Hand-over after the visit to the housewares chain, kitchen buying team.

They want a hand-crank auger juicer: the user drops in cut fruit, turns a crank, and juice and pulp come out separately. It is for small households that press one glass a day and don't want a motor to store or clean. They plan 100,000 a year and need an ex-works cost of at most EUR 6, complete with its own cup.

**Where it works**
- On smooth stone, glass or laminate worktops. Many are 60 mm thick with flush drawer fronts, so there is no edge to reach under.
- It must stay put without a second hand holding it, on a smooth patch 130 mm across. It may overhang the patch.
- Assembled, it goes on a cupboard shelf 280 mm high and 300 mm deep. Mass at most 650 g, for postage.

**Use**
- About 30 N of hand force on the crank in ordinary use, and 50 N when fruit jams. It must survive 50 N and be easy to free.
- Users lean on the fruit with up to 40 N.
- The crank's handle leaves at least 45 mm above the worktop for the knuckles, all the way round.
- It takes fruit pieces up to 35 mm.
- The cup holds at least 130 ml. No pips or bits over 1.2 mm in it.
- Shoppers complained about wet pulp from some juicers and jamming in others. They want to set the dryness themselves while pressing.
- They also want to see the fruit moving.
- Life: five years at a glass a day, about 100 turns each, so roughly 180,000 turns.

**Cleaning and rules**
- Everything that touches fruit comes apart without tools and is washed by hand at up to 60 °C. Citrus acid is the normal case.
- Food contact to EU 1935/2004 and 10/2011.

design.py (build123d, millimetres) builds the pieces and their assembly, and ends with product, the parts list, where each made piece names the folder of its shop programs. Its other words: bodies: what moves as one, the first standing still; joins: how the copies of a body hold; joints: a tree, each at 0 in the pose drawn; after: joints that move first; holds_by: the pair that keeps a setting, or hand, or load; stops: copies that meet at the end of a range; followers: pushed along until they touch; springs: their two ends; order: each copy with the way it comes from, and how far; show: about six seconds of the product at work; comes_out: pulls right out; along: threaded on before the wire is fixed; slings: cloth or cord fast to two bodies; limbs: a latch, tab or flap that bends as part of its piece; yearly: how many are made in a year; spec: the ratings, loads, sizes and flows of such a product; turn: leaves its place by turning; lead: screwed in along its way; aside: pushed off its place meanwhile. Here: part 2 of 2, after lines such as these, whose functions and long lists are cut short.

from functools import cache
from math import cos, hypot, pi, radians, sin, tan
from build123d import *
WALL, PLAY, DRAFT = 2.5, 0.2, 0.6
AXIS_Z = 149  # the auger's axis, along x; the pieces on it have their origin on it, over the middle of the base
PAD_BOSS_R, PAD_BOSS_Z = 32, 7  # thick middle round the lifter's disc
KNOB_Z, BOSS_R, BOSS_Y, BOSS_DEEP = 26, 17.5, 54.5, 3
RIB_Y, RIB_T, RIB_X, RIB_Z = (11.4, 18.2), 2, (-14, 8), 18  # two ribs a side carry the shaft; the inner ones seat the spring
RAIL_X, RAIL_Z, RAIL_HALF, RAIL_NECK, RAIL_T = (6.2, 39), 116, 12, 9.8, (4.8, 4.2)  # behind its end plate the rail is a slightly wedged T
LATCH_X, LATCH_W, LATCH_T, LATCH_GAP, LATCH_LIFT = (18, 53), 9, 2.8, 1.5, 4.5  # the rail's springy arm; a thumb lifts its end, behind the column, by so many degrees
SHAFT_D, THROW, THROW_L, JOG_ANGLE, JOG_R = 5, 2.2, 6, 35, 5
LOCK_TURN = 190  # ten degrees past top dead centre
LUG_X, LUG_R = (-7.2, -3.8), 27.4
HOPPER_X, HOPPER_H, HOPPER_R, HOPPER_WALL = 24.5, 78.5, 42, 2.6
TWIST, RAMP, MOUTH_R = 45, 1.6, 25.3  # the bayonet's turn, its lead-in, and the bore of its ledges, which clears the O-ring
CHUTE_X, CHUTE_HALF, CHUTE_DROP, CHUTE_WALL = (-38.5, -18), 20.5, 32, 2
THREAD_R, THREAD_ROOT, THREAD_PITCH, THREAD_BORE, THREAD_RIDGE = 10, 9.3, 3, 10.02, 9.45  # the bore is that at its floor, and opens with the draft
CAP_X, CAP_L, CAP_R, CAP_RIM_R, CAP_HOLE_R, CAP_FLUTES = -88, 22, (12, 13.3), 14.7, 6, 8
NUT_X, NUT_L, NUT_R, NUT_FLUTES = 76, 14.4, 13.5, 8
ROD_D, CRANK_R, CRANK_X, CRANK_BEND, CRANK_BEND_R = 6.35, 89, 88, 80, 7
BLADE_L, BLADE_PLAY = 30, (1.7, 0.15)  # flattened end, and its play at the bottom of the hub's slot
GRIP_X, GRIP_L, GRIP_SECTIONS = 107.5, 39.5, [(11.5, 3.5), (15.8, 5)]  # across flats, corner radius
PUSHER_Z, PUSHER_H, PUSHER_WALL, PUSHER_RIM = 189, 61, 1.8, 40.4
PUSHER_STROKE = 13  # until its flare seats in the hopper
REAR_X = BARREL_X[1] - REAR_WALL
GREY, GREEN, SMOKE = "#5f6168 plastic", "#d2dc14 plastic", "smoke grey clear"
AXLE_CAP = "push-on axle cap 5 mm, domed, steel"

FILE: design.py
MADE = {
    "Stand": ("ABS", GREY), "Suction pad": ("rubber NBR", "black rubber"),
    "Lifter disc": ("structural steel S355", "zinc steel"), "Lifter": ("structural steel S355", "zinc steel"),
    "Return spring": ("stainless steel 304", "stainless steel"), "Eccentric shaft": ("cold-heading steel C10C", "zinc steel"),
    "Lock knob": ("ABS", GREEN), "Knob plug": ("ABS", GREY), "Barrel": ("copolyester", SMOKE), "Nose cone": ("copolyester", SMOKE),
    "Locking collar": ("copolyester", SMOKE), "Strainer": ("stainless steel 304", "stainless steel"), "Pulp cap": ("PP", GREEN),
    "Thrust washer": ("PET", "white plastic"), "Auger": ("acetal (POM)", GREEN), "Drive hub": ("acetal (POM)", GREEN),
    "Crank": ("stainless steel 304", "chrome"),  # polished to a mirror, not plated
    "Crank nut": ("PP", GREEN), "Grip": ("PP", GREY), "Pusher": ("PP", GREEN), "Pusher lid": ("PP", GREEN), "Cup": ("SAN", "clear"),
}
product = {
    "name": "Hand-crank auger juicer",
    "yearly": 100000,
    "pieces": {
        **{name: {"folder": name.lower().replace(" ", "_"), "material": material, "finish": finish} for name, (material, finish) in MADE.items()},
        **{name: {"bought": "ORING " + size, "material": "silicone", "finish": "white rubber"} for name, size in (("Gasket", "46x2"), ("Cap ring", "17x2"))},
        "O-ring": {"bought": "ORING 18.5x2", "material": "rubber NBR", "finish": "black rubber"},  # food grade
        "Axle cap washer": {"bought": AXLE_CAP, "material": "spring steel", "finish": "zinc steel", "grams": 0.11},
        "Axle cap dome": {"bought": AXLE_CAP, "material": "zinc steel", "finish": "chrome", "grams": 0.5},
        "Grip retainer": {"bought": "push-on retaining washer for a 1/4 inch rod", "material": "stainless spring steel 301", "finish": "stainless steel", "grams": 0.15},
    },
    "bodies": {
        "frame": ["Stand-1"],
        "knob": ["Lock knob-1", "Knob plug-1", "Eccentric shaft-1", "Axle cap washer-1", "Axle cap dome-1"],
        "lifter": ["Lifter-1", "Lifter disc-1"],
        "head": ["Barrel-1", "Gasket-1"],
        "cone": ["Nose cone-1", "Locking collar-1", "Strainer-1", "Cap ring-1"],
        "auger": ["Auger-1", "Drive hub-1", "Thrust washer-1", "O-ring-1", "Crank-1", "Grip retainer-1"],
        "nut": ["Crank nut-1"],
        "grip": ["Grip-1"],
        "cap": ["Pulp cap-1"],
        "pusher": ["Pusher-1", "Pusher lid-1"],
    },
    "joins": [
        ["Lifter-1", "Lifter disc-1", "weld"],  # projection weld
        ["Suction pad-1", "Lifter disc-1", "overmould"], ["Suction pad-1", "Lifter-1", "overmould"], ["Lock knob-1", "Eccentric shaft-1", "overmould"],
        ["Suction pad-1", "Stand-1", "press"],  # the pad's lip is stretched over the flange
        ["Knob plug-1", "Lock knob-1", "glue"],  # solvent cement, on a shoulder
        ["Axle cap washer-1", "Eccentric shaft-1", "press"], ["Grip retainer-1", "Crank-1", "press"],  # their sprung teeth bite the plain rod
        ["Drive hub-1", "Auger-1", "weld"], ["Locking collar-1", "Nose cone-1", "weld"],  # ultrasonic shear joints; the hub's carries the torque and seals the hollow
        ["Nose cone-1", "Strainer-1", "overmould"], ["Pusher lid-1", "Pusher-1", "snap"], ["Cup-1", "Stand-1", "rests"],
    ],
    "joints": [
        {"name": "mount", "type": "slide", "on": "frame", "moves": "head", "at": [RAIL_X[1], 0, RAIL_Z], "axis": [-1, 0, 0], "range": [0, 65], "comes_out": True,
         "after": {"latch": LATCH_LIFT, "crank": 180}, "holds_by": ["Barrel-1", "Stand-1"]},
        {"name": "crank", "type": "hinge", "on": "head", "moves": "auger", "at": [REAR_X, 0, AXIS_Z], "axis": [-1, 0, 0], "holds_by": "hand"},
        {"name": "grip", "type": "hinge", "on": "auger", "moves": "grip", "at": [GRIP_X, 0, AXIS_Z - CRANK_R], "axis": [1, 0, 0]},
        {"name": "nut", "type": "screw", "on": "auger", "moves": "nut", "at": [NUT_X, 0, AXIS_Z], "axis": [1, 0, 0], "pitch": THREAD_PITCH, "range": [0, 1080], "comes_out": True,
         "holds_by": ["Crank nut-1", "Drive hub-1"]},
        {"name": "lock", "type": "hinge", "on": "frame", "moves": "knob", "at": [0, 0, KNOB_Z], "axis": [0, 1, 0], "range": [0, LOCK_TURN],
         "holds_by": ["Eccentric shaft-1", "Lifter-1"]},
        {"name": "lift", "type": "slide", "on": "frame", "moves": "lifter", "at": [0, 0, KNOB_Z], "axis": [0, 0, 1], "range": [0, 2 * THROW]},
        {"name": "bayonet", "type": "hinge", "on": "head", "moves": "cone", "at": [LUG_X[1], 0, AXIS_Z], "axis": [1, 0, 0], "range": [0, TWIST],
         "holds_by": ["Locking collar-1", "Barrel-1"]},  # the pips catch in the lugs; at the end the cone pulls off
        {"name": "cap", "type": "screw", "on": "cone", "moves": "cap", "at": [CAP_X, 0, AXIS_Z], "axis": [1, 0, 0], "pitch": THREAD_PITCH, "range": [-1440, 360], "comes_out": True,
         "holds_by": ["Cap ring-1", "Pulp cap-1"]},
        {"name": "push", "type": "slide", "on": "head", "moves": "pusher", "at": [HOPPER_X, 0, PUSHER_Z], "axis": [0, 0, 1], "range": [-PUSHER_STROKE, 45], "comes_out": True,
         "holds_by": "posed"},
    ],
    "stops": [
        {"joint": "lock", "at": 0, "between": ["Lock knob-1", "Stand-1"]}, {"joint": "lock", "at": LOCK_TURN, "between": ["Lock knob-1", "Stand-1"]},
        {"joint": "bayonet", "at": 0, "between": ["Locking collar-1", "Barrel-1"]}, {"joint": "bayonet", "at": TWIST, "between": ["Locking collar-1", "Barrel-1"]},
        {"joint": "nut", "at": 0, "between": ["Crank nut-1", "Drive hub-1"]}, {"joint": "mount", "at": 0, "between": ["Barrel-1", "Stand-1"]},
        {"joint": "cap", "at": 360, "between": ["Pulp cap-1", "Nose cone-1"]}, {"joint": "push", "at": -PUSHER_STROKE, "between": ["Pusher-1", "Barrel-1"]},
    ],
    "limbs": [{"name": "latch", "of": "Barrel-1", "box": [[LATCH_X[0] + 1, -LATCH_W / 2 - 1, RAIL_Z - AXIS_Z - 1], [LATCH_X[1] + 1, LATCH_W / 2 + 1, RAIL_Z - AXIS_Z + LATCH_T + 1]],
               "at": [LATCH_X[0] + 1, 0, RAIL_Z + LATCH_T / 2], "axis": [0, -1, 0], "range": [0, LATCH_LIFT]}],
    "followers": [{"joint": "lift", "between": ["Lifter-1", "Eccentric shaft-1"], "toward": -1}],
    "slings": [["Suction pad-1", "frame", "lifter"]],  # a rubber diaphragm that stretches: its rim is fast to the stand, its middle to the lifter
    "springs": [{"copy": "Return spring-1", "from": ["lifter", [0, 0, PAD_BOSS_Z]], "to": ["frame", [0, 0, RIB_Z]]}],
    "order": [
        {"put": ["Lifter disc-1"]},
        {"put": ["Lifter-1"], "from": [0, 0, 1], "travel": 10},
        {"put": ["Suction pad-1"], "from": [0, 0, -1], "travel": 30},  # cured round the welded and plated lifter, not pushed on
        {"put": ["Return spring-1"], "from": [0, 0, 1], "travel": 30},
        {"put": ["Stand-1"], "from": [0, 0, 1], "travel": 35},
        {"group": "key", "steps": [
            {"put": ["Eccentric shaft-1"]},  # its throw and journals are greased with silicone grease as it goes into the stand
            {"put": ["Lock knob-1"], "from": [0, -1, 0], "travel": 20},  # moulded round the shaft's flat, not pushed on
            {"put": ["Knob plug-1"], "from": [0, -1, 0], "travel": 12}]},
        {"put": ["@key"], "turn": {"at": [0, 0, KNOB_Z], "axis": [0, 1, 0], "angle": 180}, "from": [0, -1, 0], "travel": 125,
         "aside": {"Lifter-1": [0, 0, 2 * THROW + PLAY]}},  # the pad's middle is pressed in with the lifter, which then follows the throw down
        {"put": ["Axle cap washer-1", "Axle cap dome-1"], "from": [0, 1, 0], "travel": 10},
        {"group": "screw", "steps": [{"put": ["Auger-1"]}, {"put": ["Drive hub-1"], "from": [1, 0, 0], "travel": 20}, {"put": ["Thrust washer-1"], "from": [1, 0, 0], "travel": 25},
                                     {"put": ["O-ring-1"], "from": [1, 0, 0], "travel": 20}]},
        {"group": "nose", "steps": [{"put": ["Strainer-1"]}, {"put": ["Nose cone-1"], "from": [-1, 0, 0], "travel": 40},  # moulded round the strainer, not pushed on
                                    {"put": ["Locking collar-1"], "from": [1, 0, 0], "travel": 10}, {"put": ["Cap ring-1"], "from": [-1, 0, 0], "travel": 20}]},
        {"group": "press", "steps": [
            {"put": ["Barrel-1"]},
            {"put": ["Gasket-1"], "from": [-1, 0, 0], "travel": 10},
            {"put": ["@screw"], "from": [-1, 0, 0], "travel": 90},
            {"put": ["@nose"], "turn": {"at": [0, 0, AXIS_Z], "axis": [1, 0, 0], "angle": TWIST}, "from": [-1, 0, 0], "travel": 90},
            {"put": ["Pulp cap-1"], "from": [-1, 0, 0], "travel": 22, "lead": THREAD_PITCH, "at": [CAP_X, 0, AXIS_Z]}]},
        {"group": "head", "steps": [
            {"put": ["Crank-1"]},
            {"put": ["Crank nut-1"], "along": "Crank-1"},
            {"put": ["Grip-1"], "from": [1, 0, 0], "travel": 40},
            {"put": ["Grip retainer-1"], "from": [1, 0, 0], "travel": 12},
            {"put": ["@press"], "from": [-1, 0, 0], "travel": BLADE_L + 1, "aside": {"Crank nut-1": [3 * THREAD_PITCH, 0, 0]}}]},  # the nut is screwed home after the blade is in, not slid
        {"put": ["@head"], "path": [[-33, 0, 0], [0, 0, 100]]},
        {"group": "plunger", "steps": [{"put": ["Pusher-1"]}, {"put": ["Pusher lid-1"], "from": [0, 0, 1], "travel": 10}]},
        {"put": ["@plunger"], "from": [0, 0, 1], "travel": 45},
        {"put": ["Cup-1"], "path": [[0, 0, 5], [-70, 0, 0]]},
    ],
    "spec": {
        "size": [235, 132, 257], "grams": 540,
        "work": [{"drive": "lock", "by": "hand", "out": "lift", "travel": 2 * THROW, "newtons": 360}],
        "loads": [{"joint": "crank", "newton_metres": 5.4}, {"on": "Pusher lid-1", "newtons": 50, "way": [0, 0, -1]}, {"on": "Lifter disc-1", "newtons": 360, "way": [0, 0, -1]}],
        "flows": [{"of": "juice", "bar": 0, "in": [HOPPER_X, 0, AXIS_Z + 30], "out": [sum(CHUTE_X) / 2, 0, AXIS_Z - CHUTE_DROP + 2], "bore": 0.6}],
    },

    "show": [
        {"move": {"lock": LOCK_TURN}, "seconds": 1},
        {"move": {"push": 30}, "seconds": 0.7},
        {"move": {"push": 0}, "seconds": 0.5},
        {"move": {"crank": 1080, "grip": 1080, "push": -PUSHER_STROKE}, "seconds": 4, "steady": True},
    ],
}
